Chemical and paint plants drive small cylinders and spring-return actuators in areas where flammable gas may be present. Their fitters need a solenoid-operated 3/2 air spool valve. With current on, it fills the actuator; with current off, it vents it. It must also vent if the air supply fails, because an actuator left open is a hazard.

The valve may stay energised for weeks, and is hosed down with the plant around it. It goes onto brackets that are already in place. An electrician opens it on site, connects two wires and the earth, and closes it so that it cannot work loose.

Our works is a precision machine shop with hand assembly at benches. Tooling for the whole product may cost at most €40,000, and there is no money for an automatic assembly line.

| Subject | Target or limit |
|---|---|
| Volume | 3,000 a year |
| Works cost | at most €130 each |
| Size without gland and fittings | within 160 x 130 x 60 mm |
| Mass | at most 1.1 kg |
| Air supply | 2.5 to 8 bar |
| Loss of current or air | outlet vents |
| Main air passage | at least equal to a 3.5 mm bore |
| Coil | 24 V DC, at most 7 W, continuous duty |
| Surroundings | 0 to 40 °C, IP66 |
| Explosion protection | flameproof to IEC 60079-1, gas group IIB |
| Air connections | three G1/8 ports, ISO 228 |
| Cable connection | M20 x 1.5 gland, tightened to 25 N m |
| Bracket | two M4 bolts, 24 mm apart across the valve and 9.5 mm along it |
| Hand leaning on the cable entry | 150 N |

# The design

**1. Moving a greased spool on 7 W**

I design the air side for 2 to 10 bar, so that a drooping line or a badly set regulator leaves margin. I estimate the drag of all seals at 14 N, still to be tested.

If a solenoid moved the spool directly, its return spring would have to beat 14 N, so the magnet would need over 28 N across a 5 mm stroke. At 7 W, 590 ampere-turns over 5.5 mm of gap give 0.135 T. On a 57 mm² core that is 0.4 N.

So the coil only opens a 1 mm pilot orifice, and air does the work. A 20 mm piston gives 314 mm² x 0.2 MPa = 63 N at 2 bar.

**2. Coming home without air**

An air return has no force when the supply fails, so I use a spring. It gives 24 N at rest and 37 N at full stroke, which leaves 10 N over the drag on the way home.

The spool's head runs in a 13 mm bore and the rest in 12 mm. On this step the supply adds 2 N a bar to the spring. At 2 bar the piston still has 63 - 37 - 4 - 14 = 8 N left at full stroke.

**3. Fitting the coil into 160 mm**

With the solenoid in line with the spool, the lengths add up to 45 + 29 + 23 + 2 + 66 = 165 mm, which is too long. I put the pilot cover beside the piston cover, with the coil in front of it, and the valve becomes 144 mm long.

**4. Three ports on a short spool**

The galleries are 8.5 mm apart, less than the 9.73 mm of a G1/8 thread, so neighbouring ports cannot share a face. The outlet goes on top; inlet and exhaust go underneath, 17 mm apart. Ports in one row at 15 mm, for the fittings, would lengthen the body by 13 mm and use up nearly all the room.

Two 3 mm throats side by side feed each 3.4 mm gallery. One drill of the same area would be 4.2 mm wide and could cut into the 15 degree ramps that the seals cross.

The two switching seals are deep ovals. If air lifts one to the gallery's wall, about 1 mm of it still stays in its groove.

**5. The pilot valve**

Drillings take air from the inlet port through the piston cover to a raised seat in the pilot cover. At 10 bar, air lifts the rubber pad with 1.3 N (1.33 mm² of crest); the armature spring holds it with 2.1 N.

The armature lifts 0.7 mm. Its other pad then shuts the exhaust nozzle in the fixed pole. The coil has 2,300 turns and 106 ohm, so 24²/106 = 5.4 W. Allowing 0.5 mm of gap for the tube wall, I estimate 5 N of pull when cold.

**6. Keeping a flame inside**

Coil and terminals share one stainless 316 housing, because its flame joints must not corrode. Milled from solid, it would start as a block of 77 x 66 x 50 mm, or 2.0 kg. The cost limit therefore decides for investment casting, with machined joints.

The core passes through two bores with 0.15 mm diametral gap, over 6.45 and 6.55 mm. I work to at most 0.2 mm over at least 6 mm. The M44 x 1.5 lid engages over five threads. An M4 grub screw bites on its rim; its hold under vibration is to be tested.

**7. Aluminium where there is only air**

The body and three covers contain about 78 cm³ of metal. In stainless they would add 0.4 kg and bring the valve to 1.3 kg. Anodised 6061 keeps it within the limit and is cheaper to cut.

**8. The gland's torque**

Two 6 mm dowels, 31.9 mm apart, key the housing to the pilot cover and spare the thin core tube. At 25 N m each takes 25/0.0319 = 780 N. Two 4 mm pins locate the pilot cover, and one locates the piston cover on the body.

**Making the pieces**

- Valve body: sawn from extrusion; neck, bore and galleries in one chucking; ports and holes milled afterwards; anodised.
- Spring, piston and pilot covers: milled from bar, with holes square to the faces; anodised.
- Spool: turned, with lands and grooves in one chucking; hard anodised. Piston: turned acetal.
- Seat, tube, pole, armature and retainer: turned stainless. Pole and armature are ferritic to carry flux; the tube is austenitic so that it does not bypass the gap.
- Housing and lid: investment cast; threads and bores machined.
- Yoke: laser cut and bent from soft steel; both eyes drilled in line after bending; zinc plated.
- Bobbin: moulded glass-filled PBT, with draft.
- Springs coiled, gasket die-cut, pads cured in the armature.
- Bought: screws, washers, pins, balls, seals, silencer, filter, terminal strip, caps, wire and resin.

**Putting it together**

1. Press the ball plugs into the cross drillings and stake them.
2. Fit seals to the spool, grease it and slide it into the body. Add spring, gasket and spring cover.
3. Pin the piston cover, insert the piston with its lip seal, and screw the cover on. A reversed piston keeps it from closing.
4. Weld the pole into the tube and press in the filter. Press the seat into the pilot cover, add armature and spring, screw in the tube and press in the dowels.
5. Screw the pilot cover to the piston cover over its two O-rings.
6. Wind the bobbin, slide it into the housing inside the yoke, and pot it round a stepped mandrel. Fit terminals and earth screws.
7. Slide the housing over tube and dowels; tighten the retainer to 1.2 N m.
8. Fit the lid and lock screw, test with air, and push in the caps.

**Check against the brief**

| Target | Verdict |
|---|---|
| 3,000 a year | no step needs an automatic line; capacity to be tested |
| €130; €40,000 tooling | not costed; served by cast housing and lid, aluminium bar and stock seals and screws |
| 160 x 130 x 60 mm | met: 144 x 117 x 50 |
| 1.1 kg | met: 0.92 kg |
| 2.5 to 8 bar | to be tested; 23 N left over at 2.5 bar |
| Vents on loss of current or air | to be tested, also after weeks energised; 10 N left over at the spool; the armature's 2.4 N of spring faces up to 2.0 N of air at 8 bar, plus remanence: work out, or add a non-magnetic shim |
| 3.5 mm passage | met: two throats, 14.1 mm², equal a 4.2 mm bore |
| 24 V, 7 W, continuous | power met at 5.4 W; pull and temperature of a hot coil to be tested |
| 0 to 40 °C, IP66 | to be tested |
| Flameproof, IIB | to be tested |
| G1/8, M20 x 1.5, bracket | met: tapped so; bolt holes 24 and 9.5 mm apart |
| Gland at 25 N m | to be tested; without screw friction the single body pin sees 1,800 N, 143 MPa in shear; soft 304 yields near 120, so prove the friction or fit a hardened pin |
| 150 N on the entry | to be tested; the same pin sees about 60 MPa; without the flange's clamp the core tube sees 235 MPa in bending, over 304's 205: work out the clamp or thicken the tube |

**Trade-offs and open points**

- The upper piston cover screw's hole runs out into a mounting hole. The bracket fixes one and the stock screw the other; thread locker seals it.
- The spool's end O-rings are squeezed 10%, and about 8.5% once stretched. That keeps drag low, but 0.08 mm of cord tolerance and 0.05 mm of side play can use it up. This stays open: the grooves must be shallower, and the drag worked out anew.
- The pilot exhaust relies on its filter and the retainer's hood to keep water out, the silencer on its disc alone. Still open: if a hose gets past, they need a better cover.
- The retainer has no flats, so it needs a 3 mm bar.
- The silencer's M5 x 0.5 thread is uncommon, so spares must be stocked.

design.py (build123d, millimetres) builds the pieces and their assembly, and ends with product, the parts list, where each made piece names the folder of its shop programs. Its other words: bodies: what moves as one, the first standing still; joins: how the copies of a body hold; joints: a tree, each at 0 in the pose drawn; after: joints that move first; holds_by: the pair that keeps a setting, or hand, or load; stops: copies that meet at the end of a range; followers: pushed along until they touch; springs: their two ends; cables: drawn only; order: each copy with the way it comes from, and how far; show: about six seconds of the product at work; stands: false if it is held, hung or bolted down; mounted: what a wall, door or bench holds; comes_out: pulls right out; in_place: wound, tied or threaded where it sits; yearly: how many are made in a year; spec: the ratings, loads, sizes and flows of such a product. Part 1 of 2:

FILE: design.py
"""Pilot-operated 3/2 spool valve, G1/8, normally closed, with a flameproof 24 V solenoid."""
from math import radians, tan

from build123d import *


# Valve body: y runs along the spool, from the joint with the piston cover
BODY_W, BODY_H, BODY_L, BODY_R = 24, 38, 38, 2
BORE, HEAD_BORE = 12, 13  # on this step the supply helps the return spring, with 2 N a bar
LEAD_IN, LEAD_RISE = 1.5, 0.4  # a ramp of 15 degrees at each edge that a seal crosses
GALLERY_D, GALLERY_W, THROAT, THROAT_X = 14.8, 3.4, 3, 2  # two throats side by side stay clear of the ramps
PORT_D, PORT_PITCH, PORT_CORE, PORT_THREAD, PORT_DEPTH = 9.73, 0.907, 8.8, 9.4, 10.8  # ISO 228 G1/8: 8 of full thread, then a bottoming tap's lead
NECK_D, NECK_L, NECK_GROOVE = 20.7, 4, (19.2, 1.3)  # centres the piston cover and carries its seal
PORT_STEP = 8.5  # inlet and exhaust lie underneath
OUTLET_Y = BODY_L / 2
INLET_Y, EXHAUST_Y = OUTLET_Y - PORT_STEP, OUTLET_Y + PORT_STEP
PORTS = [(INLET_Y, -1), (OUTLET_Y, 1), (EXHAUST_Y, -1)]  # y, and top or bottom
LANDS = list(zip((HEAD_BORE, BORE, BORE, BORE), [-NECK_L] + [y + GALLERY_W / 2 for y, _ in PORTS], [y - GALLERY_W / 2 for y, _ in PORTS] + [BODY_L + LEAD_IN]))
MOUNT_D, MOUNTS = 4.3, [(BODY_L / 4, 12), (OUTLET_Y, -12)]  # y, z; for M4 bolts

# ISO 4762 M4 cover screws
M4, M4_PITCH, M4_CORE, M4_CLEAR, M4_HEAD, M4_HEAD_H, M4_SEAT, RUN_OUT = 4, 0.7, 3.3, 4.5, 7, 4, 7.3, 1.2
FRONT_SCREWS, FRONT_SCREW_L, FRONT_SINK, FRONT_TAP = [(7, 12), (-7, -12)], 30, 4.6, 7  # places as x, z
REAR_SCREWS, REAR_SCREW_L, REAR_SINK, REAR_TAP = [(-7.5, 13.5), (7.5, -13.5)], 10, 4, 8.2
PILOT_SCREW_Y, PILOT_SCREW_Z, PILOT_SCREW_L, PILOT_TAP = -18.5, 9.5, 35, 10  # a pair

# ISO 2338 pins, pressed into the piston cover: both its joints fit one way only, and can't slip under the solenoid
KEY_D, KEY_L, KEY_DEPTH, KEY_ROOM, GRIP, SLIP = 4, 10, 5.5, 5, 0.03, 0.03
BODY_KEY, BODY_KEY_HOLE, PILOT_KEYS = (-7, 12), 4.1, [(-25, 12), (-12, -4)]  # x, z in the body's joint; y, z in the pilot cover's

# Pilot air: drillings, their ball plugs and the O-rings at the joints
PASSAGE, OVERRUN, BALL, BALL_SINK = 1.85, 1.5, 2, 1.4
FEED_X, FEED_Y, FEED_Z, RETURN_Y = 8.5, -12, -10.5, -21.5
CORD, CORD_SEAT, THIN_CORD, THIN_SEAT = 1.5, 1.2, 1, 0.8  # O-rings, and the depth of their seats in a face
SMALL_RING, SMALL_SEAT = (2.5, THIN_CORD), (4.6, THIN_SEAT)  # bore x cord; diameter x depth

# Spool, return spring and spring cover
STROKE, SPOOL_PLAY, WAIST_D, HEAD_LAND, MID_LAND, TAIL_LAND = 5, 0.1, 9.3, 7, 7.5, 3.8  # the middle land throttles the air while a seal crosses a ramp
SPOOL_D, HEAD_D, SPOOL_L, SPOOL_MID = BORE - SPOOL_PLAY, HEAD_BORE - SPOOL_PLAY, NECK_L + BODY_L - STROKE, NECK_L + OUTLET_Y - STROKE / 2
GROOVE_H, GROOVE_W, HEAD_RING, TAIL_RING = 1.35, 2, 10, 9  # the end O-rings never leave their lands; greased and squeezed only 10%, all seals drag about 14 N
SEAL_ID, SEAL_OD, SEAL_T, SEAL_GROOVE = 7.5, 12.3, 1.4, 1.6  # the two switching seals are too deep to leave their grooves in a gallery
END_GROOVES = [(HEAD_BORE - 2 * GROOVE_H, GROOVE_W, HEAD_LAND / 2), (BORE - 2 * GROOVE_H, GROOVE_W, SPOOL_L - TAIL_LAND / 2)]  # diameter, width, place
MID_GROOVES = [(SEAL_ID, SEAL_GROOVE, SPOOL_MID + side * (PORT_STEP - STROKE) / 2) for side in (-1, 1)]
WAISTS = [(HEAD_LAND, SPOOL_MID - MID_LAND / 2), (SPOOL_MID + MID_LAND / 2, SPOOL_L - TAIL_LAND)]
POCKET_D, SPOOL_POCKET, COVER_POCKET, BREATHER, NOSE_SEAT = 7.7, 13, 5, 3, (5.5, 7)
RETURN_SPRING = dict(wire=1, outer=7.4, active_coils=13, free_length=32.5, fitted_length=SPOOL_POCKET + STROKE + COVER_POCKET)  # 24 to 37 N
REAR_L = 7
GASKET_ID, GASKET_OD, GASKET_T, GASKET_SEAT, GASKET_ROOM = 14, 20, 1, 0.8, 0.8

# Piston cover, piston and silencer
FRONT_X0, FRONT_X1, FRONT_L, FRONT_H, CHAMFER = -11.5, 21.5, 29, 37, 0.5
CYLINDER_D, CYLINDER_L, COVER_RING, BREAK = 20, 23, 19, 0.3  # 63 N at 2 bar
RELIEF_D, RELIEF_L, CONE_ANGLE = NECK_D + 0.1, 6.8, 30  # the lip seal passes the vent untouched, and enters the cylinder on a cone
CONE = tan(radians(CONE_ANGLE))
PISTON_D, PISTON_L, ROD_D, BUTT_L, LIP_BACK_D, LIP_BACK_L, GUIDE_L = CYLINDER_D - 0.15, CYLINDER_L - NECK_L, 9, 2.5, 19, 1.5, 4.5
NOSE_D, NOSE_END = 5, PISTON_L + STROKE + 1.5  # the nose stands in the spool; a reversed piston keeps the cover from shutting
ROD_BORE, CROSS_D, CROSS_Z = 2, 2.5, 16
LIP_ID, LIP_GROOVE, LIP_H, LIP_FLARE = 14, 3.15, 2.6, 0.25  # U-cup 14 x 20
LIP_HEEL = BUTT_L + LIP_BACK_L + LIP_GROOVE
M5, FINE_PITCH, M5_CORE = 5, 0.5, 4.5
SILENCER_Y = -5.5
SILENCER_THREAD, SILENCER_TAP, SILENCER_HOLE, SILENCER_BORE = 5, 6, 7, 2.5
SILENCER_AF, SILENCER_HEX, SILENCER_H, SILENCER_TOP, SINTER_D, SINTER_T = 8, 4.7, 5.9, 7.4, 6.3, 1.5
CAP_D, CAP_T, CAP_HOLE = 10.5, 1.3, 3.3
CAP_L, CAP_GRIP = 5, 0.03

# Pilot cover: its origin lies on the coil's axis, in the face toward the coil
PILOT_W, PILOT_L, PILOT_H, PILOT_Y = 34, 23, 32, -31
NOTCH_W, NOTCH_DEPTH = 8.5, 7.5
CAVITY_D, CAVITY_DEPTH, CAVITY_TAP, TUBE_SEAT = 13, 11.5, 8.5, 17.3
SEAT_D, SEAT_FOOT, SEAT_DEPTH, ORIFICE, ORIFICE_L = 1.3, 2.8, 10, 1, 2  # 10 bar on the narrow crest is 1.3 N
SEAT_FLANGE, SEAT_SHANK, SEAT_SHANK_L, SEAT_BORE, SEAT_WELL = 5.5, 4, 3.5, 2, 20.5  # the seat is a turned insert
SEAT_H, SEAT_CONE = CAVITY_DEPTH - SEAT_DEPTH, (SEAT_FOOT - SEAT_D) / 2
PIN_D, PIN_L, PIN_DEPTH, PIN_ROOM = 6, 12, 6.5, (6.3, 4)
PINS = [(side * 12, side * 10.5) for side in (-1, 1)]  # x, z; two opposite dowels take the torque of the gland off the core tube

# Core tube, pole and armature: z runs from that face into the coil
M14, TUBE_PITCH, TUBE_THREAD, TUBE_RELIEF_D, TUBE_RELIEF = 14, 1, 7, 12.6, 1.6
FLANGE_AF, FLANGE_T, CORE_BORE, TUBE_ID, TUBE_END, SPRING_BORE, SPRING_TOP = 19.05, 2.5, 10, 8.5, 28, 10.8, 0.5
STEM_BORE, FLAME_GAP = 6.5, 0.15  # both flame paths are over 6 long, where gas group IIB allows a gap of 0.2
TUBE_D, STEM_D = CORE_BORE - FLAME_GAP, STEM_BORE - FLAME_GAP
LIFT, BITE, NOZZLE, PAD_D, PAD_T = 0.7, 0.15, 0.25, 3, 1.5  # the seat sinks BITE into one pad; the nozzle sinks wholly into the other, which throws the armature off the pole
ARMATURE_D, ARMATURE_L, ARMATURE_AF, COLLAR_D, COLLAR_T = TUBE_ID - 0.1, 32.5, 7.2, 10.4, 1
ARMATURE_Z = -SEAT_DEPTH - BITE
POLE_Z = ARMATURE_Z + ARMATURE_L + LIFT
NOZZLE_Z = POLE_Z - NOZZLE
SPIGOT_D, WELD_D, WELD_L = TUBE_ID + 0.01, TUBE_D - 0.2, 1  # the tight spigot lines up both flame paths; the weld lies in a shallow neck
POLE_SHOULDER, VENT_D, VENT_DEPTH, STEM_RELIEF_D, STEM_RELIEF, STEM_THREAD = 32.7, 2.2, 17, 4.3, 1.3, 3.9
FILTER_D, FILTER_T = 3, 1.5  # a sintered disc in the stem's end keeps dirt and spray out of the pilot
ARMATURE_SPRING = dict(wire=0.7, outer=10.3, active_coils=5, free_length=14, fitted_length=round(SPRING_TOP - ARMATURE_Z - COLLAR_T, 2))  # 2.1 N

# Coil housing: its origin lies on the coil's axis, in the face toward the pilot cover
COIL_GAP, BLEND = 2, 1
CUBE_W, CUBE_L, CUBE_H = 35.5, 34.5, 33
BOSS_D, BOSS_EDGE, BOSS_END = 18.5, -41.5, -43.7
CHAMBER_D, CHAMBER_Y, CHAMBER_X0, CHAMBER_X1, HEEL_R = 50, -25, 17.3, 53, 3.5  # the heel runs into the cube on one round
ENTRY_X, ENTRY_D, ENTRY_END = 31.5, 26, -66
M20, M20_PITCH, M20_CORE = 20, 1.5, 18.5  # ISO 965 M20 x 1.5 cable entry, tapped through, plain at its major diameter
PAD_W, PAD_H, PAD_END = 12.5, 30.5, -61
RIB_H, RIB_END, RIB_X0, LUG_X0, LUG_X1, LUG_Y, LOCK_X = 9.5, -56.5, 8, 50.5, 59.5, -51.5, 54.8
ROOM_D, FLOOR_X, WELL_X, WELL_Y, WELL_L, WELL_H = 41.5, 21, -12.5, -19.5, 23.5, 24  # cored rooms
GUIDE, GUIDE_R = 20, 0.6  # steps in the well's corners guide the yoke's legs
M44, LID_PITCH, M44_CORE, MOUTH_D, MOUTH_L, MOUTH_LEAD, MOUTH_THREAD, MOUTH_DEPTH = 44, 1.5, 42.5, 44.4, 2.6, 0.4, 12.2, 14  # lid thread M44 x 1.5
SPOT_D, SPOT_DEPTH, EARTH_OUT, EARTH_TAP = 23, FLANGE_T - COIL_GAP, (12.5, -51), 6.2
EARTH_IN, EARTH_BOSS = (29, CHAMBER_Y, 16), 8  # on a boss beside the wires' way, with over 3 of wall under its hole
COIL_RING, COIL_SEAT, STEM_RING, STEM_SEAT = (CORE_BORE, THIN_CORD), 12.5, 6, (8, 1.4)  # they keep water out of both core bores
RETAINER_D, RETAINER_T, STUB_D, RETAINER_L = 10, 4.5, 8, 10.2  # tightened to 1.2 N m
RETAINER_SEAT, RETAINER_MOUTH, RETAINER_TAP, RETAINER_HOLE = RETAINER_D + 0.2, (6.6, 0.7), 6.2, 8.8
EXIT_D, EXIT_Z, EXIT_TURN = 3, 7.7, -22  # the cross hole takes a 3 mm tommy bar, lets the pilot air out and drains at any angle
RETAINER_Z = COIL_GAP - BOSS_END - RETAINER_T
STEM_SHOULDER = RETAINER_Z + 0.2
STEM_END = STEM_SHOULDER + STEM_RELIEF + STEM_THREAD

# Lid
LID_T, GRIP_D, GRIP_SLOT, GRIP_H, GRIP_BLEND = 7, 20.5, 6.5, 6, 0.75
LID_SPIGOT, LID_LEAD, LID_GROOVE_D, LID_GROOVE_W, LID_HOLLOW, LID_HOLLOW_R, LID_WALL = 11, 0.9, 42, 2, 36, 2, 4
LOCK_L = 6  # tightened to 0.8 N m on the lid's rim

# Coil and terminals
YOKE_T, YOKE_W, YOKE_SPAN, YOKE_TAIL, YOKE_R = 1.9, 19, 23, 11.5, 1.5
BOBBIN_L, BOBBIN_ID, BOBBIN_HUB, BOBBIN_D, BOBBIN_CHEEK, CHEEK_RIM, BOBBIN_R, DRAFT = 18.8, CORE_BORE + 0.05, 12, 22.5, 1.1, 0.95, 0.4, 0.5
WINDING_D, WIRE_SLOT = 22, 1.2  # each end of the wire leaves by a slot in a cheek, and is spliced to its lead in the resin
WEB_X, RESIN_X = 34, 15  # the yoke's web holds the terminal strip near the mouth, well above the resin
STRIP_PITCH, STRIP_L, STRIP_W, STRIP_H, STRIP_HOLE, STRIP_SY, STRIP_TUBE, STRIP_BORE = 8, 23, 16.5, 13, 2.7, 4.2, 4.4, 2.8
POLES, STRIP_FIXINGS = (-STRIP_PITCH, 0, STRIP_PITCH), (-STRIP_PITCH / 2, STRIP_PITCH / 2)  # the middle pole is for the cable's screen
STRIP_MID, STRIP_TOP, M2_5, STRIP_SCREW_L = 3.4, 6.4, 2.5, 10
EARTH_SCREW_L, WASHER_OD, WASHER_ID, WASHER_T = 6, 7.6, 4.1, 0.9  # a ring tag of 0.8 still leaves 4.3 of thread

UP = (Align.CENTER, Align.CENTER, Align.MIN)
X, Y, Z = Vector(1, 0, 0), Vector(0, 1, 0), Vector(0, 0, 1)


def hole(at, along, *steps):
    """Cuts a stepped hole into the piece in hand; each step is (diameter, depth)."""
    with Locations(Plane(at, z_dir=along)):
        for d, depth in steps:
            Cylinder(d / 2, depth, align=UP, mode=Mode.SUBTRACT)


def tapped(depth):
    """The steps of a blind M4 hole."""
    return (M4, depth), (M4_CORE, depth + RUN_OUT)


def reamed(d, depth):
    """The steps of a blind reamed hole."""
    return (d, depth), (round(d) - 0.2, depth + 0.6)


def rims(piece, d, *heights):
    """The round edges of diameter d at these heights."""
    return [e for e in piece.edges().filter_by(GeomType.CIRCLE) if abs(2 * e.radius - d) < 0.01 and any(abs(e.arc_center.Z - z) < 0.01 for z in heights)]


def blend_on(piece, shape, radius=BLEND):
    """Adds a shape to the casting in hand, and blends the corner where they meet."""
    before = piece.part
    add(shape)
    fillet(new_edges(before, shape, combined=piece.part), radius)


def make_valve_body():
    with BuildPart() as body:
        with BuildSketch(Plane.XZ):
            RectangleRounded(BODY_W, BODY_H, BODY_R)
        extrude(amount=-BODY_L)
        with BuildSketch(Plane.XZ):
            Circle(NECK_D / 2)
        extrude(amount=NECK_L)
        chamfer(body.edges().sort_by(Axis.Y)[0], BREAK)
        with BuildSketch():  # four lands with their ramps, and a gallery at each port
            for d, y0, y1 in LANDS:
                Polygon((0, y0), (d / 2 + LEAD_RISE, y0), (d / 2, y0 + LEAD_IN), (d / 2, y1 - LEAD_IN), (d / 2 + LEAD_RISE, y1), (0, y1), align=None)
            with Locations(*[(0, y) for y, _ in PORTS]):
                Rectangle(GALLERY_D / 2, GALLERY_W, align=(Align.MIN, Align.CENTER))
            with Locations((NECK_GROOVE[0] / 2, -NECK_L / 2)):
                Rectangle(CORD, NECK_GROOVE[1], align=(Align.MIN, Align.CENTER))
        revolve(axis=Axis.Y, mode=Mode.SUBTRACT)
        for y, side in PORTS:
            hole((0, y, side * BODY_H / 2), -side * Z, (PORT_D, PORT_THREAD), (PORT_CORE, PORT_DEPTH))
            for x in -THROAT_X, THROAT_X:
                hole((x, y, side * BODY_H / 2), -side * Z, (THROAT, BODY_H / 2))
        for y, z in MOUNTS:
            hole((BODY_W / 2, y, z), -X, (MOUNT_D, BODY_W))
        for x, z in FRONT_SCREWS:  # the upper one runs out into a mounting hole, and thread locker seals it
            hole((x, 0, z), Y, *tapped(FRONT_TAP))
        hole((BODY_KEY[0], 0, BODY_KEY[1]), Y, (BODY_KEY_HOLE, KEY_ROOM))
        for x, z in REAR_SCREWS:
            hole((x, BODY_L, z), -Y, *tapped(REAR_TAP))
        hole((BODY_W / 2, INLET_Y, FEED_Z), -X, (PASSAGE, BODY_W / 2))  # pilot air leaves the inlet
        hole((FEED_X, 0, FEED_Z), Y, (PASSAGE, INLET_Y + OVERRUN))
    return body.part


def make_spring_cover():
    with BuildPart() as cover:
        with BuildSketch(Plane.XZ):
            RectangleRounded(BODY_W, BODY_H, BODY_R)
        extrude(amount=-REAR_L)
        with BuildSketch(Plane.XZ):
            Circle(GASKET_OD / 2 + GASKET_ROOM)
            Circle(GASKET_ID / 2 - GASKET_ROOM, mode=Mode.SUBTRACT)
        extrude(amount=-GASKET_SEAT, mode=Mode.SUBTRACT)
        hole((0, 0, 0), Y, (POCKET_D, COVER_POCKET))  # spring seat
        for x, z in REAR_SCREWS:
            hole((x, REAR_L, z), -Y, (M4_SEAT, REAR_SINK), (M4_CLEAR, REAR_L))
    return cover.part


def make_piston_cover():
    with BuildPart() as cover:
        with Locations(((FRONT_X0 + FRONT_X1) / 2, -FRONT_L / 2, 0)):
            Box(FRONT_X1 - FRONT_X0, FRONT_L, FRONT_H)
        chamfer(cover.edges(), CHAMFER)
        with BuildSketch():
            Polygon((0, 0), (0, -CYLINDER_L), (CYLINDER_D / 2, -CYLINDER_L), (CYLINDER_D / 2, -RELIEF_L - (RELIEF_D - CYLINDER_D) / 2 / CONE),
                    (RELIEF_D / 2, -RELIEF_L), (RELIEF_D / 2, -BREAK / CONE), (RELIEF_D / 2 + BREAK, 0), align=None)
        revolve(axis=Axis.Y, mode=Mode.SUBTRACT)
        hole((BODY_KEY[0], 0, BODY_KEY[1]), -Y, *reamed(KEY_D - GRIP, KEY_DEPTH))
        for y, z in PILOT_KEYS:
            hole((FRONT_X1, y, z), -X, *reamed(KEY_D - GRIP, KEY_DEPTH))
        for x, z in FRONT_SCREWS:
            hole((x, -FRONT_L, z), Y, (M4_SEAT, FRONT_SINK), (M4_CLEAR, FRONT_L))
        for side in (1, -1):
            hole((FRONT_X1, PILOT_SCREW_Y, side * PILOT_SCREW_Z), -X, *tapped(PILOT_TAP))
        hole((0, SILENCER_Y, FRONT_H / 2), -Z, (M5, SILENCER_TAP), (M5_CORE, SILENCER_HOLE), (PASSAGE, FRONT_H / 2))
        hole((FEED_X, 0, FEED_Z), -Y, SMALL_SEAT, (PASSAGE, OVERRUN - FEED_Y))  # feed to the pilot valve
        hole((FRONT_X1, FEED_Y, FEED_Z), -X, SMALL_SEAT, (PASSAGE, FRONT_X1 - FEED_X + OVERRUN))
        hole((FRONT_X1, RETURN_Y, 0), -X, SMALL_SEAT, (PASSAGE, FRONT_X1))  # and back behind the piston
    return cover.part


def make_pilot_cover():
    screw_y, feed_y = PILOT_SCREW_Y - PILOT_Y, FEED_Y - PILOT_Y
    with BuildPart() as cover:
        with Locations((0, PILOT_L / 2, 0)):
            Box(PILOT_W, PILOT_L, PILOT_H)
        chamfer(cover.edges(), CHAMFER)
        with BuildSketch(Plane.YZ.offset(PILOT_W / 2)):
            with Locations((screw_y, PILOT_H / 2), (screw_y, -PILOT_H / 2)):
                SlotCenterToCenter(PILOT_H - 2 * PILOT_SCREW_Z, NOTCH_W, rotation=90)
        extrude(amount=-NOTCH_DEPTH, mode=Mode.SUBTRACT)
        for side in (1, -1):
            hole((PILOT_W / 2, screw_y, side * PILOT_SCREW_Z), -X, (M4_CLEAR, PILOT_W))
        hole((0, 0, 0), Y, (TUBE_SEAT, CORD_SEAT), (M14, CAVITY_TAP), (CAVITY_D, CAVITY_DEPTH))
        hole((0, CAVITY_DEPTH, 0), Y, (SEAT_SHANK - GRIP, SEAT_SHANK_L + 0.5), (SEAT_SHANK - 0.2, SEAT_WELL - CAVITY_DEPTH))
        for x, z in PINS:
            hole((x, 0, z), Y, *reamed(PIN_D - GRIP, PIN_DEPTH))
        for y, z in PILOT_KEYS:
            hole((-PILOT_W / 2, y - PILOT_Y, z), X, *reamed(KEY_D + SLIP, KEY_ROOM))
        hole((0, feed_y, -PILOT_H / 2), Z, (PASSAGE, PILOT_H / 2))
        hole((-PILOT_W / 2, feed_y, FEED_Z), X, (PASSAGE, PILOT_W / 2 + OVERRUN))
        hole((-PILOT_W / 2, RETURN_Y - PILOT_Y, 0), X, (PASSAGE, (PILOT_W - CAVITY_D) / 2 + OVERRUN))
    return cover.part


def make_pilot_seat():
    with BuildPart() as seat:
        with Locations((0, 0, -SEAT_SHANK_L)):
            Cylinder(SEAT_SHANK / 2, SEAT_SHANK_L, align=UP)
        chamfer(rims(seat, SEAT_SHANK, -SEAT_SHANK_L), BREAK)
        Cylinder(SEAT_FLANGE / 2, SEAT_H - SEAT_CONE, align=UP)
        with Locations((0, 0, SEAT_H - SEAT_CONE)):
            Cone(SEAT_FOOT / 2, SEAT_D / 2, SEAT_CONE, align=UP)
        hole((0, 0, -SEAT_SHANK_L), Z, (SEAT_BORE, SEAT_SHANK_L + SEAT_H - ORIFICE_L), (ORIFICE, SEAT_SHANK_L + SEAT_H))
    return seat.part


def make_spool():
    with BuildPart() as spool:
        Cylinder(SPOOL_D / 2, SPOOL_L, align=UP)
        Cylinder(HEAD_D / 2, HEAD_LAND, align=UP)
        chamfer(rims(spool, HEAD_D, 0) + rims(spool, SPOOL_D, SPOOL_L), BREAK)
        with BuildSketch(Plane.XZ):
            for d, width, z in END_GROOVES + MID_GROOVES:
                with Locations((d / 2, z)):
                    Rectangle(BORE, width, align=(Align.MIN, Align.CENTER))
            for z0, z1 in WAISTS:
                with Locations((WAIST_D / 2, z0)):
                    Rectangle(BORE, z1 - z0, align=Align.MIN)
        revolve(axis=Axis.Z, mode=Mode.SUBTRACT)
        hole((0, 0, SPOOL_L), -Z, (POCKET_D, SPOOL_POCKET), (BREATHER, SPOOL_L))  # the spring's room breathes through spool and piston rod to the silencer
        hole((0, 0, 0), Z, NOSE_SEAT)
    return spool.part

def make_pilot_piston():
    with BuildPart() as piston:
        Cylinder(ROD_D / 2, PISTON_L, align=UP)  # butts on the cover's floor, and pushes the spool
        Cylinder(NOSE_D / 2, NOSE_END, align=UP)
        for d, z, length in (LIP_BACK_D, BUTT_L, LIP_BACK_L), (LIP_ID, BUTT_L + LIP_BACK_L, LIP_GROOVE), (PISTON_D, LIP_HEEL, GUIDE_L):
            with Locations((0, 0, z)):
                Cylinder(d / 2, length, align=UP)
        chamfer(rims(piston, PISTON_D, LIP_HEEL + GUIDE_L) + rims(piston, NOSE_D, NOSE_END), BREAK)
        hole((0, 0, NOSE_END), -Z, (ROD_BORE, NOSE_END - CROSS_Z))
        hole((ROD_D / 2, 0, CROSS_Z), -X, (CROSS_D, ROD_D))
    return piston.part


def make_core_tube():
    with BuildPart() as tube:
        with BuildSketch():
            RegularPolygon(FLANGE_AF / 2, 6, major_radius=False)
        extrude(amount=FLANGE_T)
        for d, z0, z1 in (M14, -TUBE_THREAD, -TUBE_RELIEF), (TUBE_RELIEF_D, -TUBE_RELIEF, 0), (TUBE_D, FLANGE_T, TUBE_END - WELD_L), (WELD_D, TUBE_END - WELD_L, TUBE_END):
            with Locations((0, 0, z0)):
                Cylinder(d / 2, z1 - z0, align=UP)
        chamfer(rims(tube, M14, -TUBE_THREAD), CHAMFER)
        hole((0, 0, -TUBE_THREAD), Z, (SPRING_BORE, TUBE_THREAD + SPRING_TOP), (TUBE_ID, TUBE_THREAD + TUBE_END))
    return tube.part


def make_fixed_pole():
    with BuildPart() as pole:
        with Locations((0, 0, NOZZLE_Z)):
            Cone(SEAT_D / 2, SEAT_D / 2 + NOZZLE, NOZZLE, align=UP)
        for d, z0, z1 in ((SPIGOT_D, POLE_Z, TUBE_END), (WELD_D, TUBE_END, TUBE_END + WELD_L), (TUBE_D, TUBE_END + WELD_L, POLE_SHOULDER),
                          (STEM_D, POLE_SHOULDER, STEM_SHOULDER), (STEM_RELIEF_D, STEM_SHOULDER, STEM_END), (M5, STEM_END - STEM_THREAD, STEM_END)):
            with Locations((0, 0, z0)):
                Cylinder(d / 2, z1 - z0, align=UP)
        chamfer(rims(pole, M5, STEM_END) + rims(pole, STEM_D, STEM_SHOULDER) + rims(pole, TUBE_D, POLE_SHOULDER) + rims(pole, SPIGOT_D, POLE_Z), BREAK)
        hole((0, 0, STEM_END), -Z, *reamed(FILTER_D - GRIP, FILTER_T), (VENT_D, VENT_DEPTH), (ORIFICE, STEM_END))  # pilot exhaust
    return pole.part


def make_armature():
    with BuildPart() as armature:
        Cylinder(ARMATURE_D / 2, ARMATURE_L, align=UP)
        Cylinder(COLLAR_D / 2, COLLAR_T, align=UP)
        chamfer(rims(armature, ARMATURE_D, ARMATURE_L), BREAK)
        Box(ARMATURE_AF, COLLAR_D + 1, ARMATURE_L, align=UP, mode=Mode.INTERSECT)  # two flats let the pilot exhaust pass
        hole((0, 0, 0), Z, (PAD_D, PAD_T))
        hole((0, 0, ARMATURE_L), -Z, (PAD_D, PAD_T))
    return armature.part


def make_retainer():
    with BuildPart() as nut:
        Cylinder(RETAINER_D / 2, RETAINER_T, align=UP)
        Cylinder(STUB_D / 2, RETAINER_L, align=UP)
        chamfer(rims(nut, STUB_D, RETAINER_L), CHAMFER)
        hole((0, 0, 0), Z, RETAINER_MOUTH, (M5, RETAINER_TAP), (M5_CORE, RETAINER_HOLE))
        hole((STUB_D / 2, 0, EXIT_Z), -X, (EXIT_D, STUB_D))
    return nut.part


def coil_well():
    """The cored room in the cube, which opens into the terminal chamber."""
    with BuildPart() as well:
        with BuildSketch(Plane((WELL_X, WELL_Y, 0), Y, X)) as section:
            Rectangle(WELL_L, GUIDE)
            Rectangle(GUIDE, WELL_H)
            fillet(section.vertices(), GUIDE_R)
        extrude(amount=FLOOR_X + BLEND - WELL_X)
        fillet(well.edges().group_by(Axis.X)[0], CHAMFER)
    return well.part


def housing_outside():
    with BuildPart() as cube:
        with Locations((0, -CUBE_L / 2, 0)):
            Box(CUBE_W, CUBE_L, CUBE_H)
        fillet(cube.edges(), BLEND)
    with BuildPart() as boss:
        with BuildSketch() as outline:
            Polygon((0, WELL_Y), (0, BOSS_END), (RETAINER_SEAT / 2, BOSS_END), (BOSS_D / 2, BOSS_EDGE), (BOSS_D / 2, WELL_Y), align=None)
            fillet(outline.vertices().group_by(Axis.X)[-1].sort_by(Axis.Y)[0], BLEND)
        revolve(axis=Axis.Y)
    with BuildPart() as entry:
        with BuildSketch(Plane((ENTRY_X, CHAMBER_Y, 0), X, -Y)):
            Circle(ENTRY_D / 2)
        extrude(amount=CHAMBER_Y - ENTRY_END)
        fillet(entry.edges().sort_by(Axis.Y)[0], BLEND)
    with BuildPart() as pads:
        with Locations((ENTRY_X, (CHAMBER_Y + PAD_END) / 2, 0)):
            Box(PAD_W, CHAMBER_Y - PAD_END, PAD_H)
        fillet(pads.edges(), BLEND)
    with BuildPart() as rib:  # ends in the lug for the lock screw
        with BuildSketch():
            Polygon((RIB_X0, CHAMBER_Y), (RIB_X0, RIB_END), (LUG_X1, RIB_END), (LUG_X1, LUG_Y), (LUG_X0, LUG_Y), (LUG_X0, CHAMBER_Y), align=None)
        extrude(amount=RIB_H / 2, both=True)
        fillet(rib.edges(), BLEND)
    with BuildPart() as outside:
        with BuildSketch(Plane((CHAMBER_X0, CHAMBER_Y, 0), Y, X)):
            Circle(CHAMBER_D / 2)
        extrude(amount=CHAMBER_X1 - CHAMBER_X0)
        fillet(outside.edges().sort_by(Axis.X)[0], HEEL_R)
        fillet(outside.edges().sort_by(Axis.X)[-1], BLEND)
        for shape in entry, pads, cube, boss, rib:
            blend_on(outside, shape.part)
    return outside.part


def terminal_room(end=CHAMBER_X1):
    with BuildPart() as room:
        with BuildSketch(Plane((FLOOR_X, CHAMBER_Y, 0), Y, X)) as floor:
            Circle(ROOM_D / 2)
            with Locations((0, WELL_H / 2)):  # the boss of the earth screw
                Rectangle(EARTH_BOSS, ROOM_D, align=(Align.CENTER, Align.MIN), mode=Mode.SUBTRACT)
            fillet([v for v in floor.vertices() if v.Y > 0], 1.5 * BLEND)
        extrude(amount=EARTH_IN[0] - FLOOR_X)
        fillet(room.edges().group_by(Axis.X)[0], BLEND)
        with BuildSketch(Plane((EARTH_IN[0], CHAMBER_Y, 0), Y, X)):
            Circle(ROOM_D / 2)
        extrude(amount=end - EARTH_IN[0])
        add(coil_well())
    return room.part


def make_coil_housing():
    with BuildPart() as housing:
        add(housing_outside())
        add(terminal_room(), mode=Mode.SUBTRACT)
        hole((CHAMBER_X1, CHAMBER_Y, 0), -X, (MOUTH_D, MOUTH_L), (M44, MOUTH_THREAD), (M44_CORE, MOUTH_DEPTH))  # O-ring seat and lid thread
        with Locations(Plane((CHAMBER_X1, CHAMBER_Y, 0), z_dir=-X)):
            Cone(MOUTH_D / 2 + MOUTH_LEAD, MOUTH_D / 2, MOUTH_LEAD / CONE, align=UP, mode=Mode.SUBTRACT)
        hole((ENTRY_X, ENTRY_END, 0), Y, (M20, CHAMBER_Y - ENTRY_END))
        hole((0, 0, 0), -Y, (SPOT_D, SPOT_DEPTH), (COIL_SEAT, SPOT_DEPTH + THIN_SEAT), (CORE_BORE, -WELL_Y), (STEM_BORE, -BOSS_END))  # flame paths round the core
        hole((0, BOSS_END, 0), Y, (RETAINER_SEAT, RETAINER_T), (STEM_SEAT[0], RETAINER_T + STEM_SEAT[1]))
        chamfer(housing.edges().filter_by(lambda e: e.geom_type == GeomType.CIRCLE and abs(2 * e.radius - STEM_SEAT[0]) < 0.01).sort_by(Axis.Y)[0], BREAK)
        for x, z in PINS:
            hole((x, 0, z), -Y, PIN_ROOM)
        hole((LOCK_X, RIB_END, 0), Y, (M4, LUG_Y - RIB_END))
        hole(EARTH_IN, -X, *tapped(EARTH_TAP))  # earth screws inside and outside
        hole((*EARTH_OUT, -RIB_H / 2), Z, *tapped(EARTH_TAP))
    return housing.part


def make_lid():
    with BuildPart() as grips:
        with BuildSketch(Plane.XY.offset(LID_WALL)):
            Circle(GRIP_D / 2)
            Rectangle(GRIP_D, GRIP_SLOT, mode=Mode.SUBTRACT)
        extrude(amount=LID_T + GRIP_H - LID_WALL)
        fillet(grips.edges().filter_by_position(Axis.Z, LID_T, LID_T + GRIP_H), GRIP_BLEND)
    with BuildPart() as lid:
        Cylinder(CHAMBER_D / 2, LID_T, align=UP)
        fillet(rims(lid, CHAMBER_D, LID_T), BLEND)
        blend_on(lid, grips.part, GRIP_BLEND)
        for d, z0, z1 in (LID_GROOVE_D, -LID_GROOVE_W, 0), (M44, -LID_SPIGOT, -LID_GROOVE_W):
            with Locations((0, 0, z0)):
                Cylinder(d / 2, z1 - z0, align=UP)
        chamfer(rims(lid, CHAMBER_D, 0), CHAMFER)
        chamfer(rims(lid, M44, -LID_SPIGOT), LID_LEAD, CHAMFER, reference=lid.faces().sort_by(Axis.Z)[0])
        hole((0, 0, -LID_SPIGOT), Z, (LID_HOLLOW, LID_SPIGOT + LID_T - LID_WALL))
        fillet(rims(lid, LID_HOLLOW, LID_T - LID_WALL), LID_HOLLOW_R)
    return lid.part


def make_yoke():
    with BuildPart() as yoke:
        with BuildSketch() as outline:
            for inset, mode in (0, Mode.ADD), (YOKE_T, Mode.SUBTRACT):
                with Locations((WEB_X - inset, 0)):
                    RectangleRounded(2 * (WEB_X + YOKE_TAIL), YOKE_SPAN - 2 * inset, YOKE_R + YOKE_T - inset, align=(Align.MAX, Align.CENTER), mode=mode)
            split(bisect_by=Plane.YZ.offset(-YOKE_TAIL))
        extrude(amount=YOKE_W / 2, both=True)
        hole((0, -YOKE_SPAN / 2, 0), Y, (CORE_BORE, YOKE_SPAN))  # both eyes fit the potting mandrel
        for z in STRIP_FIXINGS:
            hole((WEB_X, 0, z), -X, (M2_5, YOKE_T))
    return yoke.part


def make_bobbin():
    with BuildPart() as bobbin:
        Cylinder(BOBBIN_HUB / 2, BOBBIN_L / 2, align=UP)
        with BuildSketch(Plane.XZ):  # the cheek thins toward its rim, for draft
            Polygon((0, BOBBIN_L / 2 - BOBBIN_CHEEK), (BOBBIN_HUB / 2, BOBBIN_L / 2 - BOBBIN_CHEEK), (BOBBIN_D / 2, BOBBIN_L / 2 - CHEEK_RIM),
                    (BOBBIN_D / 2, BOBBIN_L / 2), (0, BOBBIN_L / 2), align=None)
        revolve(axis=Axis.Z)
        fillet(rims(bobbin, BOBBIN_HUB, BOBBIN_L / 2 - BOBBIN_CHEEK), BOBBIN_R)
        with BuildSketch():
            Circle(BOBBIN_ID / 2)
        extrude(amount=BOBBIN_L / 2, taper=-DRAFT, mode=Mode.SUBTRACT)
        with Locations((BOBBIN_HUB / 2 + BOBBIN_R + 0.1, 0, 0)):
            Box(BOBBIN_D, WIRE_SLOT, BOBBIN_L, align=(Align.MIN, Align.CENTER, Align.MIN), mode=Mode.SUBTRACT)
        mirror(about=Plane.XY)
    return bobbin.part


def make_winding():
    with BuildPart() as winding:
        Cylinder(WINDING_D / 2, BOBBIN_L - 2 * BOBBIN_CHEEK)
        Cylinder(BOBBIN_HUB / 2, BOBBIN_L, mode=Mode.SUBTRACT)
        fillet(winding.edges().filter_by(GeomType.CIRCLE), BOBBIN_R)
    return winding.part


def make_resin():
    with BuildPart() as resin:
        add(coil_well())
        split(bisect_by=Plane.YZ.offset(RESIN_X), keep=Keep.BOTTOM)
        add(Pos(0, WELL_Y, 0) * make_yoke(), mode=Mode.SUBTRACT)
        with Locations(Plane((0, WELL_Y, 0), z_dir=Y)):
            Cylinder(CORE_BORE / 2, WELL_L, mode=Mode.SUBTRACT)  # a stepped PTFE mandrel plugs both reamed bores, centres the coil, and leaves by the larger bore
            Cylinder(WINDING_D / 2, BOBBIN_L, mode=Mode.SUBTRACT)  # the films in the coil's crevices are left off
            with Locations((0, 0, BOBBIN_L / 2 - BOBBIN_CHEEK), (0, 0, -BOBBIN_L / 2)):
                Cylinder(BOBBIN_D / 2, BOBBIN_CHEEK, align=UP, mode=Mode.SUBTRACT)
    return resin.part


def make_ring(outside, inside, height):
    """Gasket, pad, or a coil spring as a plain tube."""
    with BuildPart() as ring:
        Cylinder(outside / 2, height, align=UP)
        if inside:
            Hole(inside / 2)
    return ring.part


def make_spring(wire, outer, fitted_length, **_):
    return make_ring(outer, outer - 2 * wire, fitted_length)


def make_o_ring(bore, cord=CORD):
    with BuildPart() as ring:
        Torus((bore + cord) / 2, cord / 2)
    return ring.part


def make_spool_seal():
    with BuildPart() as seal:
        with BuildSketch(Plane.XZ):
            with Locations(((SEAL_ID + SEAL_OD) / 4, 0)):
                SlotOverall((SEAL_OD - SEAL_ID) / 2, SEAL_T)
        revolve(axis=Axis.Z)
    return seal.part


def make_lip_seal():
    inner, outer, lip = LIP_ID / 2, CYLINDER_D / 2, 0.7
    with BuildPart() as seal:
        with BuildSketch(Plane.XZ):
            Polygon((inner, 0), (outer - LIP_FLARE, 0), (outer + LIP_FLARE, LIP_H), (outer + LIP_FLARE - lip, LIP_H), ((inner + outer) / 2, LIP_H / 2),
                    (inner - LIP_FLARE + lip, LIP_H), (inner - LIP_FLARE, LIP_H), align=None)
        revolve(axis=Axis.Z)
    return seal.part


def make_ball():
    with BuildPart() as ball:
        Sphere(BALL / 2)
    return ball.part


def make_dowel(d, length):
    with BuildPart() as dowel:
        Cylinder(d / 2, length, align=UP)
        chamfer(rims(dowel, d, 0, length), d / 10)
    return dowel.part


def make_lock_washer():
    with BuildPart() as washer:
        add(make_ring(WASHER_OD, WASHER_ID, WASHER_T))
        with Locations(Pos(WASHER_OD / 2, 0, WASHER_T / 2) * Rot(30, 0, 0)):
            Box(WASHER_OD, 0.3, 4 * WASHER_T, mode=Mode.SUBTRACT)
    return washer.part


def make_cap_screw(length):
    with BuildPart() as screw:
        Cylinder(M4_HEAD / 2, M4_HEAD_H, align=UP)
        chamfer(rims(screw, M4_HEAD, M4_HEAD_H), 0.35)
        with Locations((0, 0, -length)):
            Cylinder(M4 / 2, length, align=UP)
        with BuildSketch(Plane.XY.offset(M4_HEAD_H)):
            RegularPolygon(1.5, 6, major_radius=False)
        extrude(amount=-2.2, mode=Mode.SUBTRACT)
    return screw.part


def make_pan_screw(d, length, head_h):
    with BuildPart() as screw:
        Cylinder(d, head_h, align=UP)
        fillet(rims(screw, 2 * d, head_h), head_h / 2)
        with Locations((0, 0, -length)):
            Cylinder(d / 2, length, align=UP)
        with Locations((0, 0, head_h)), PolarLocations(0, 2, angular_range=180):
            Box(d, d / 5, head_h, mode=Mode.SUBTRACT)
    return screw.part


def make_lock_screw():
    with BuildPart() as screw:
        with Locations((0, 0, -LOCK_L)):
            Cylinder(M4 / 2, LOCK_L, align=UP)
        chamfer(rims(screw, M4, -LOCK_L), 0.45)
        with BuildSketch():
            RegularPolygon(1, 6, major_radius=False)
        extrude(amount=-1.5, mode=Mode.SUBTRACT)
    return screw.part


def make_dust_cap():
    with BuildPart() as cap:
        Cylinder(CAP_D / 2, CAP_T, align=UP)
        with Locations((0, 0, -CAP_L)):
            Cylinder((PORT_D + CAP_GRIP) / 2, CAP_L, align=UP)
        hole((0, 0, CAP_T), -Z, (CAP_HOLE, CAP_L))
    return cap.part


def make_silencer():
    with BuildPart() as shell:
        Cylinder(0.6 * SILENCER_AF, SILENCER_HEX, align=UP)
        chamfer(shell.edges().filter_by(GeomType.CIRCLE), 0.11 * SILENCER_AF)
        with BuildSketch():
            RegularPolygon(SILENCER_AF / 2, 6, major_radius=False, rotation=30)
        extrude(amount=SILENCER_HEX, mode=Mode.INTERSECT)
        Cylinder(SILENCER_TOP / 2, SILENCER_H, align=UP)
        fillet(rims(shell, SILENCER_TOP, SILENCER_H), 0.5)
        with Locations((0, 0, -SILENCER_THREAD)):
            Cylinder(M5 / 2, SILENCER_THREAD, align=UP)
        hole((0, 0, SILENCER_H), -Z, (SINTER_D, SINTER_T), (SINTER_D - 0.6, SINTER_T + 1), (SILENCER_BORE, SILENCER_H + SILENCER_THREAD))
    return shell.part


def make_sintered_disc(d, thickness):
    pitch = 0.65
    with BuildPart() as disc:
        with BuildSketch():
            Circle(d / 2)
            for ring in range(1, int((d / 2 - 0.4) / pitch) + 1):  # the pores
                with PolarLocations(pitch * ring, 6 * ring):
                    Circle(0.22, mode=Mode.SUBTRACT)
        extrude(amount=-thickness)
    return disc.part


def make_terminal_housing():
    with BuildPart() as housing:
        Box(STRIP_L - 2, STRIP_HOLE + 2.4, 2.5, align=UP)
        with GridLocations(STRIP_PITCH, 1, len(POLES), 1):
            Box(STRIP_PITCH - 1, STRIP_W, STRIP_TOP, align=UP)
        with GridLocations(STRIP_PITCH, 2 * STRIP_SY, len(POLES), 2):
            Cylinder(3.05, STRIP_H, align=UP)
        for x in STRIP_FIXINGS:
            hole((x, 0, 0), Z, (STRIP_HOLE, STRIP_H))
        for x in POLES:
            hole((x, -STRIP_W / 2, STRIP_MID), Y, (STRIP_TUBE + 0.06, STRIP_W))
            for y in -STRIP_SY, STRIP_SY:
                hole((x, y, STRIP_H), -Z, (4.5, STRIP_H - STRIP_MID - STRIP_TUBE / 2), (3.5, STRIP_H - STRIP_MID))
    return housing.part


def make_terminal_tubes():
    with BuildPart() as tubes:
        for x in POLES:
            with Locations(Plane((x, 0, STRIP_MID), z_dir=Y)):
                Cylinder(STRIP_TUBE / 2, STRIP_W - 4)
                Cylinder(STRIP_BORE / 2, STRIP_W, mode=Mode.SUBTRACT)
            for y in -STRIP_SY, STRIP_SY:
                hole((x, y, STRIP_MID), Z, (M2_5 + 0.06, STRIP_H))
    return tubes.part


def make_terminal_screws():
    tip, top = STRIP_MID + STRIP_BORE / 2, STRIP_H - 1.5
    with BuildPart() as screws:
        with GridLocations(STRIP_PITCH, 2 * STRIP_SY, len(POLES), 2):
            with Locations((0, 0, tip)):
                Cylinder(M2_5 / 2, top - tip, align=UP)
            with Locations((0, 0, top - 1.75)):
                Cylinder(2, 1.75, align=UP)
            with Locations((0, 0, top)):
                Box(5, 0.8, 1.8, mode=Mode.SUBTRACT)
    return screws.part


VALVE = Pos(0, 0, CHAMBER_D / 2)
PILOT = VALVE * Pos(FRONT_X1 + PILOT_W / 2, PILOT_Y, 0)
COIL = PILOT * Pos(0, -COIL_GAP, 0)
TO_X, TO_Y, FROM_Y, OVER = Rot(0, 90, 0), Rot(-90, 0, 0), Rot(90, 0, 0), Rot(180, 0, 0)
SPOOL = VALVE * Pos(0, -NECK_L, 0) * TO_Y
CORE = PILOT * FROM_Y

RETAINER = CORE * Pos(0, 0, RETAINER_Z) * Rot(0, 0, EXIT_TURN)
LID = COIL * Pos(CHAMBER_X1, CHAMBER_Y, 0) * TO_X
STRIP = COIL * Pos(WEB_X, WELL_Y, 0) * TO_X
EARTHS = [COIL * Pos(*EARTH_IN) * TO_X, COIL * Pos(*EARTH_OUT, -RIB_H / 2) * OVER]
LOCK = COIL * Pos(LOCK_X, CHAMBER_Y - CHAMBER_D / 2 - LOCK_L, 0) * FROM_Y
SILENCER = VALVE * Pos(0, SILENCER_Y, FRONT_H / 2)

if __name__ == "__main__":
    small_ring, ball, pad, key = make_o_ring(*SMALL_RING), make_ball(), make_ring(PAD_D, 0, PAD_T), make_dowel(KEY_D, KEY_L)
    head_ring, tail_ring = (Pos(0, 0, z) * make_o_ring(d) for d, _, z in END_GROOVES)
    assembly = Compound(children=[
        VALVE * make_valve_body(),  # Valve body-1
        SPOOL * make_spool(),  # Spool-1
        SPOOL * head_ring,  # Spool head seal-1
        *[SPOOL * Pos(0, 0, z) * make_spool_seal() for *_, z in MID_GROOVES],  # Spool seal
        SPOOL * tail_ring,  # Spool tail seal-1
        SPOOL * Pos(0, 0, SPOOL_L - SPOOL_POCKET) * make_spring(**RETURN_SPRING),  # Return spring-1
        VALVE * Pos(0, BODY_L, 0) * make_spring_cover(),  # Spring cover-1
        VALVE * Pos(0, BODY_L + GASKET_SEAT, 0) * FROM_Y * make_ring(GASKET_OD, GASKET_ID, GASKET_T),  # Gasket-1
        *[VALVE * Pos(x, BODY_L + REAR_L - REAR_SINK, z) * TO_Y * make_cap_screw(REAR_SCREW_L) for x, z in REAR_SCREWS],  # Spring cover screw
        VALVE * make_piston_cover(),  # Piston cover-1
        VALVE * Pos(BODY_KEY[0], -KEY_DEPTH, BODY_KEY[1]) * TO_Y * key,  # Locating pin-1
        *[VALVE * Pos(FRONT_X1 - KEY_DEPTH, y, z) * TO_X * key for y, z in PILOT_KEYS],  # Locating pin
        VALVE * Pos(0, -CYLINDER_L, 0) * TO_Y * make_pilot_piston(),  # Pilot piston-1
        VALVE * Pos(0, LIP_HEEL - CYLINDER_L, 0) * FROM_Y * make_lip_seal(),  # Lip seal-1
        VALVE * Pos(0, -NECK_L / 2, 0) * TO_Y * make_o_ring(NECK_GROOVE[0], THIN_CORD),  # Cover seal-1
        VALVE * Pos(FEED_X, -THIN_SEAT / 2, FEED_Z) * TO_Y * small_ring,  # Passage O-ring-1
        *[VALVE * Pos(FRONT_X1 - THIN_SEAT / 2, y, z) * TO_X * small_ring for y, z in [(FEED_Y, FEED_Z), (RETURN_Y, 0)]],  # Passage O-ring
        *[VALVE * Pos(x, FRONT_SINK - FRONT_L, z) * FROM_Y * make_cap_screw(FRONT_SCREW_L) for x, z in FRONT_SCREWS],  # Piston cover screw
        SILENCER * make_silencer(),  # Silencer-1
        SILENCER * Pos(0, 0, SILENCER_H) * make_sintered_disc(SINTER_D, SINTER_T),  # Silencer disc-1
        *[VALVE * Pos(0, y, side * BODY_H / 2) * Rot(90 - 90 * side, 0, 0) * make_dust_cap() for y, side in PORTS],  # Dust cap
        VALVE * Pos(BODY_W / 2 - BALL_SINK, INLET_Y, FEED_Z) * ball,  # Ball plug-1
        PILOT * Pos(0, FEED_Y - PILOT_Y, BALL_SINK - PILOT_H / 2) * ball,  # Ball plug-2
        PILOT * make_pilot_cover(),  # Pilot cover-1
        CORE * Pos(0, 0, -CAVITY_DEPTH) * make_pilot_seat(),  # Pilot seat-1
        *[VALVE * Pos(FRONT_X1 + PILOT_W - NOTCH_DEPTH, PILOT_SCREW_Y, side * PILOT_SCREW_Z) * TO_X * make_cap_screw(PILOT_SCREW_L) for side in (1, -1)],  # Pilot cover screw
        *[PILOT * Pos(x, PIN_DEPTH, z) * FROM_Y * make_dowel(PIN_D, PIN_L) for x, z in PINS],  # Dowel
        CORE * make_core_tube(),  # Core tube-1
        CORE * Pos(0, 0, -CORD_SEAT / 2) * make_o_ring(M14),  # Tube O-ring-1
        CORE * make_fixed_pole(),  # Fixed pole-1
        CORE * Pos(0, 0, STEM_END) * make_sintered_disc(FILTER_D, FILTER_T),  # Exhaust filter-1
        CORE * Pos(0, 0, ARMATURE_Z) * make_armature(),  # Armature-1
        *[CORE * Pos(0, 0, ARMATURE_Z + z) * pad for z in (0, ARMATURE_L - PAD_T)],  # Seal pad
        CORE * Pos(0, 0, ARMATURE_Z + COLLAR_T) * make_spring(**ARMATURE_SPRING),  # Armature spring-1
        CORE * Pos(0, 0, FLANGE_T + THIN_SEAT / 2) * make_o_ring(*COIL_RING),  # Coil O-ring-1
        CORE * Pos(0, 0, RETAINER_Z - STEM_SEAT[1] / 2) * make_o_ring(STEM_D, THIN_CORD),  # Stem O-ring-1
        RETAINER * make_retainer(),  # Retainer-1
        COIL * make_coil_housing(),  # Coil housing-1
        COIL * Pos(0, WELL_Y, 0) * make_yoke(),  # Yoke-1
        COIL * Pos(0, WELL_Y, 0) * TO_Y * make_bobbin(),  # Bobbin-1
        COIL * Pos(0, WELL_Y, 0) * TO_Y * make_winding(),  # Winding-1
        COIL * make_resin(),  # Potting resin-1
        STRIP * make_terminal_housing(),  # Terminal housing-1
        STRIP * make_terminal_tubes(),  # Terminal tubes-1
        STRIP * make_terminal_screws(),  # Terminal screws-1
        *[STRIP * Pos(x, 0, STRIP_TOP) * make_pan_screw(M2_5, STRIP_SCREW_L, 2.1) for x in STRIP_FIXINGS],  # Terminal fixing screw
        *[place * make_lock_washer() for place in EARTHS],  # Earth washer
        *[place * Pos(0, 0, WASHER_T) * make_pan_screw(M4, EARTH_SCREW_L, 3.1) for place in EARTHS],  # Earth screw
        LID * make_lid(),  # Lid-1
        LID * Pos(0, 0, -LID_GROOVE_W / 2) * make_o_ring(LID_GROOVE_D),  # Lid O-ring-1
        LOCK * make_lock_screw(),  # Lock screw-1
    ])


def at(place, x=0, y=0, z=0):
    return list((place * Pos(x, y, z)).position)


def made(folder, material, finish, **more):
    return {"folder": folder, "material": material, "finish": finish, **more}


def thread(male, d, pitch, start, end):
    return {"male": male, "d": d, "pitch": pitch, "from": list(start), "to": list(end)}


def o_ring(bore, cord=CORD):
    return {"bought": f"ORING {bore}x{cord}", "material": "rubber NBR"}


def put(copies, way, travel):
    return {"put": copies, "from": list(way), "travel": travel}


def copies(name, *numbers):
    return [f"{name}-{n}" for n in numbers]


def lead(side):
    """A coil lead, from the winding past the yoke into its terminal."""
    pole, beside, rear = side * STRIP_PITCH, side * (WELL_H + YOKE_W) / 4, WELL_Y + STRIP_W / 2
    return {"d": 1, "finish": "red plastic", "through": [
        ["frame", at(COIL, WINDING_D / 2, WELL_Y + side * (BOBBIN_L / 2 - 2 * BOBBIN_CHEEK), 0), [1, 0, 0]],
        ["frame", at(COIL, WEB_X - STRIP_W / 2, WELL_Y + STRIP_SY, beside), [1, 0, 0]],
        ["frame", at(COIL, WEB_X, rear + 1.5, beside), [1, 0, 0]],
        ["frame", at(COIL, WEB_X + STRIP_MID, rear + 1, pole), [0, -1, 0]],
        ["frame", at(COIL, WEB_X + STRIP_MID, WELL_Y + STRIP_SY, pole), [0, -1, 0]]]}


ALUMINIUM, ANODISED, STAINLESS = "aluminium 6061-T6", "anodised aluminium", "stainless steel"
TERMINALS, MUFFLER = "terminal strip, 3 poles, 2.5 mm2, 450 V, 24 A", "silencer M5 x 0.5, sintered bronze in a brass shell"
INLET, OUTLET, EXHAUST = (at(VALVE, 0, y, side * (BODY_H / 2 - PORT_THREAD)) for y, side in PORTS)
BEHIND_PISTON, PILOT_EXIT = at(VALVE, CYLINDER_D / 2 - 2, RETURN_Y), at(CORE, z=STEM_END + 0.5)
ON, OFF = {"armature": LIFT, "piston": STROKE}, {"armature": 0, "piston": 0}
LID_OFF, CAP_OUT = 8 * 360, CAP_L + 10

product = {
    "name": "3/2 pneumatic spool valve with flameproof solenoid",
    "yearly": 3000,
    "pieces": {
        "Valve body": made("valve_body", ALUMINIUM, ANODISED),
        "Spring cover": made("spring_cover", ALUMINIUM, ANODISED),
        "Piston cover": made("piston_cover", ALUMINIUM, ANODISED),
        "Pilot cover": made("pilot_cover", ALUMINIUM, ANODISED, threads=[thread(False, M14, TUBE_PITCH, Y * CORD_SEAT, Y * CAVITY_TAP)]),
        "Pilot seat": made("pilot_seat", "stainless steel 303", STAINLESS),
        "Spool": made("spool", ALUMINIUM, "hard anodised aluminium"),
        "Pilot piston": made("pilot_piston", "acetal (POM)", "white plastic"),
        "Return spring": made("return_spring", "stainless steel 304", STAINLESS),
        "Armature spring": made("armature_spring", "stainless steel 304", STAINLESS),
        "Gasket": made("gasket", "rubber NBR", "black rubber"),
        "Seal pad": made("seal_pad", "rubber NBR", "black rubber"),
        "Core tube": made("core_tube", "stainless steel 304", STAINLESS, threads=[thread(True, M14, TUBE_PITCH, -Z * TUBE_THREAD, -Z * TUBE_RELIEF)]),
        "Fixed pole": made("fixed_pole", "stainless steel 430", STAINLESS, threads=[thread(True, M5, FINE_PITCH, Z * (STEM_END - STEM_THREAD), Z * STEM_END)]),
        "Armature": made("armature", "stainless steel 430", STAINLESS),  # armature and pole are cut from magnetically annealed bar
        "Retainer": made("retainer", "stainless steel 303", STAINLESS, threads=[thread(False, M5, FINE_PITCH, Z * RETAINER_MOUTH[1], Z * RETAINER_TAP)]),
        "Coil housing": made("coil_housing", "stainless steel 316", STAINLESS,
                             threads=[thread(False, M44, LID_PITCH, (CHAMBER_X1 - MOUTH_L, CHAMBER_Y, 0), (CHAMBER_X1 - MOUTH_THREAD, CHAMBER_Y, 0))]),
        "Lid": made("lid", "stainless steel 316", STAINLESS, threads=[thread(True, M44, LID_PITCH, -Z * LID_SPIGOT, -Z * LID_GROOVE_W)]),
        "Yoke": made("yoke", "steel DC01", "zinc steel"),
        "Bobbin": made("bobbin", "PBT-GF30 V0", "black plastic"),
        # wire and resin are bought; the maker winds and pots them, and the 106 ohm winding is drawn solid
        "Winding": {"bought": "enamelled copper wire 0.16 mm, 2300 turns: coil 24 V 5.4 W", "material": "copper", "finish": "copper", "grams": 22},
        "Potting resin": {"bought": "epoxy potting resin", "material": "epoxy", "finish": "black plastic", "grams": 9},
        "Terminal housing": {"bought": TERMINALS, "material": "pa6", "finish": "white plastic", "grams": 2.6},
        "Terminal tubes": {"bought": TERMINALS, "material": "brass", "finish": "brass", "grams": 2.9},
        "Terminal screws": {"bought": TERMINALS, "material": "zinc steel", "finish": "zinc steel", "grams": 1.1},
        "Silencer": {"bought": MUFFLER, "material": "brass", "finish": "brass", "grams": 2, "threads": [thread(True, M5, FINE_PITCH, Z * 0, -Z * SILENCER_THREAD)]},
        "Silencer disc": {"bought": MUFFLER, "material": "sintered bronze", "finish": "bronze", "grams": 0.3},
        "Exhaust filter": {"bought": f"sintered filter disc {FILTER_D} x {FILTER_T}, 316L, 40 um", "material": "sintered stainless steel", "finish": STAINLESS, "grams": 0.05},
        "Dust cap": {"bought": "push-in dust cap for G1/8", "material": "LDPE", "finish": "light grey plastic", "grams": 0.4},
        "Lip seal": {"bought": f"pneumatic piston lip seal {LIP_ID} x {CYLINDER_D}, NBR U-cup", "material": "rubber NBR", "finish": "black rubber", "grams": 0.4},
        "Spool seal": {"bought": f"pneumatic valve spool seal {SEAL_ID} x {BORE} x {SEAL_T}, NBR, oval section", "material": "rubber NBR", "finish": "black rubber", "grams": 0.1},
        "Spool head seal": o_ring(HEAD_RING), "Spool tail seal": o_ring(TAIL_RING),  # stretched 3% into their grooves
        "Cover seal": o_ring(COVER_RING, THIN_CORD), "Passage O-ring": o_ring(*SMALL_RING), "Tube O-ring": o_ring(M14),
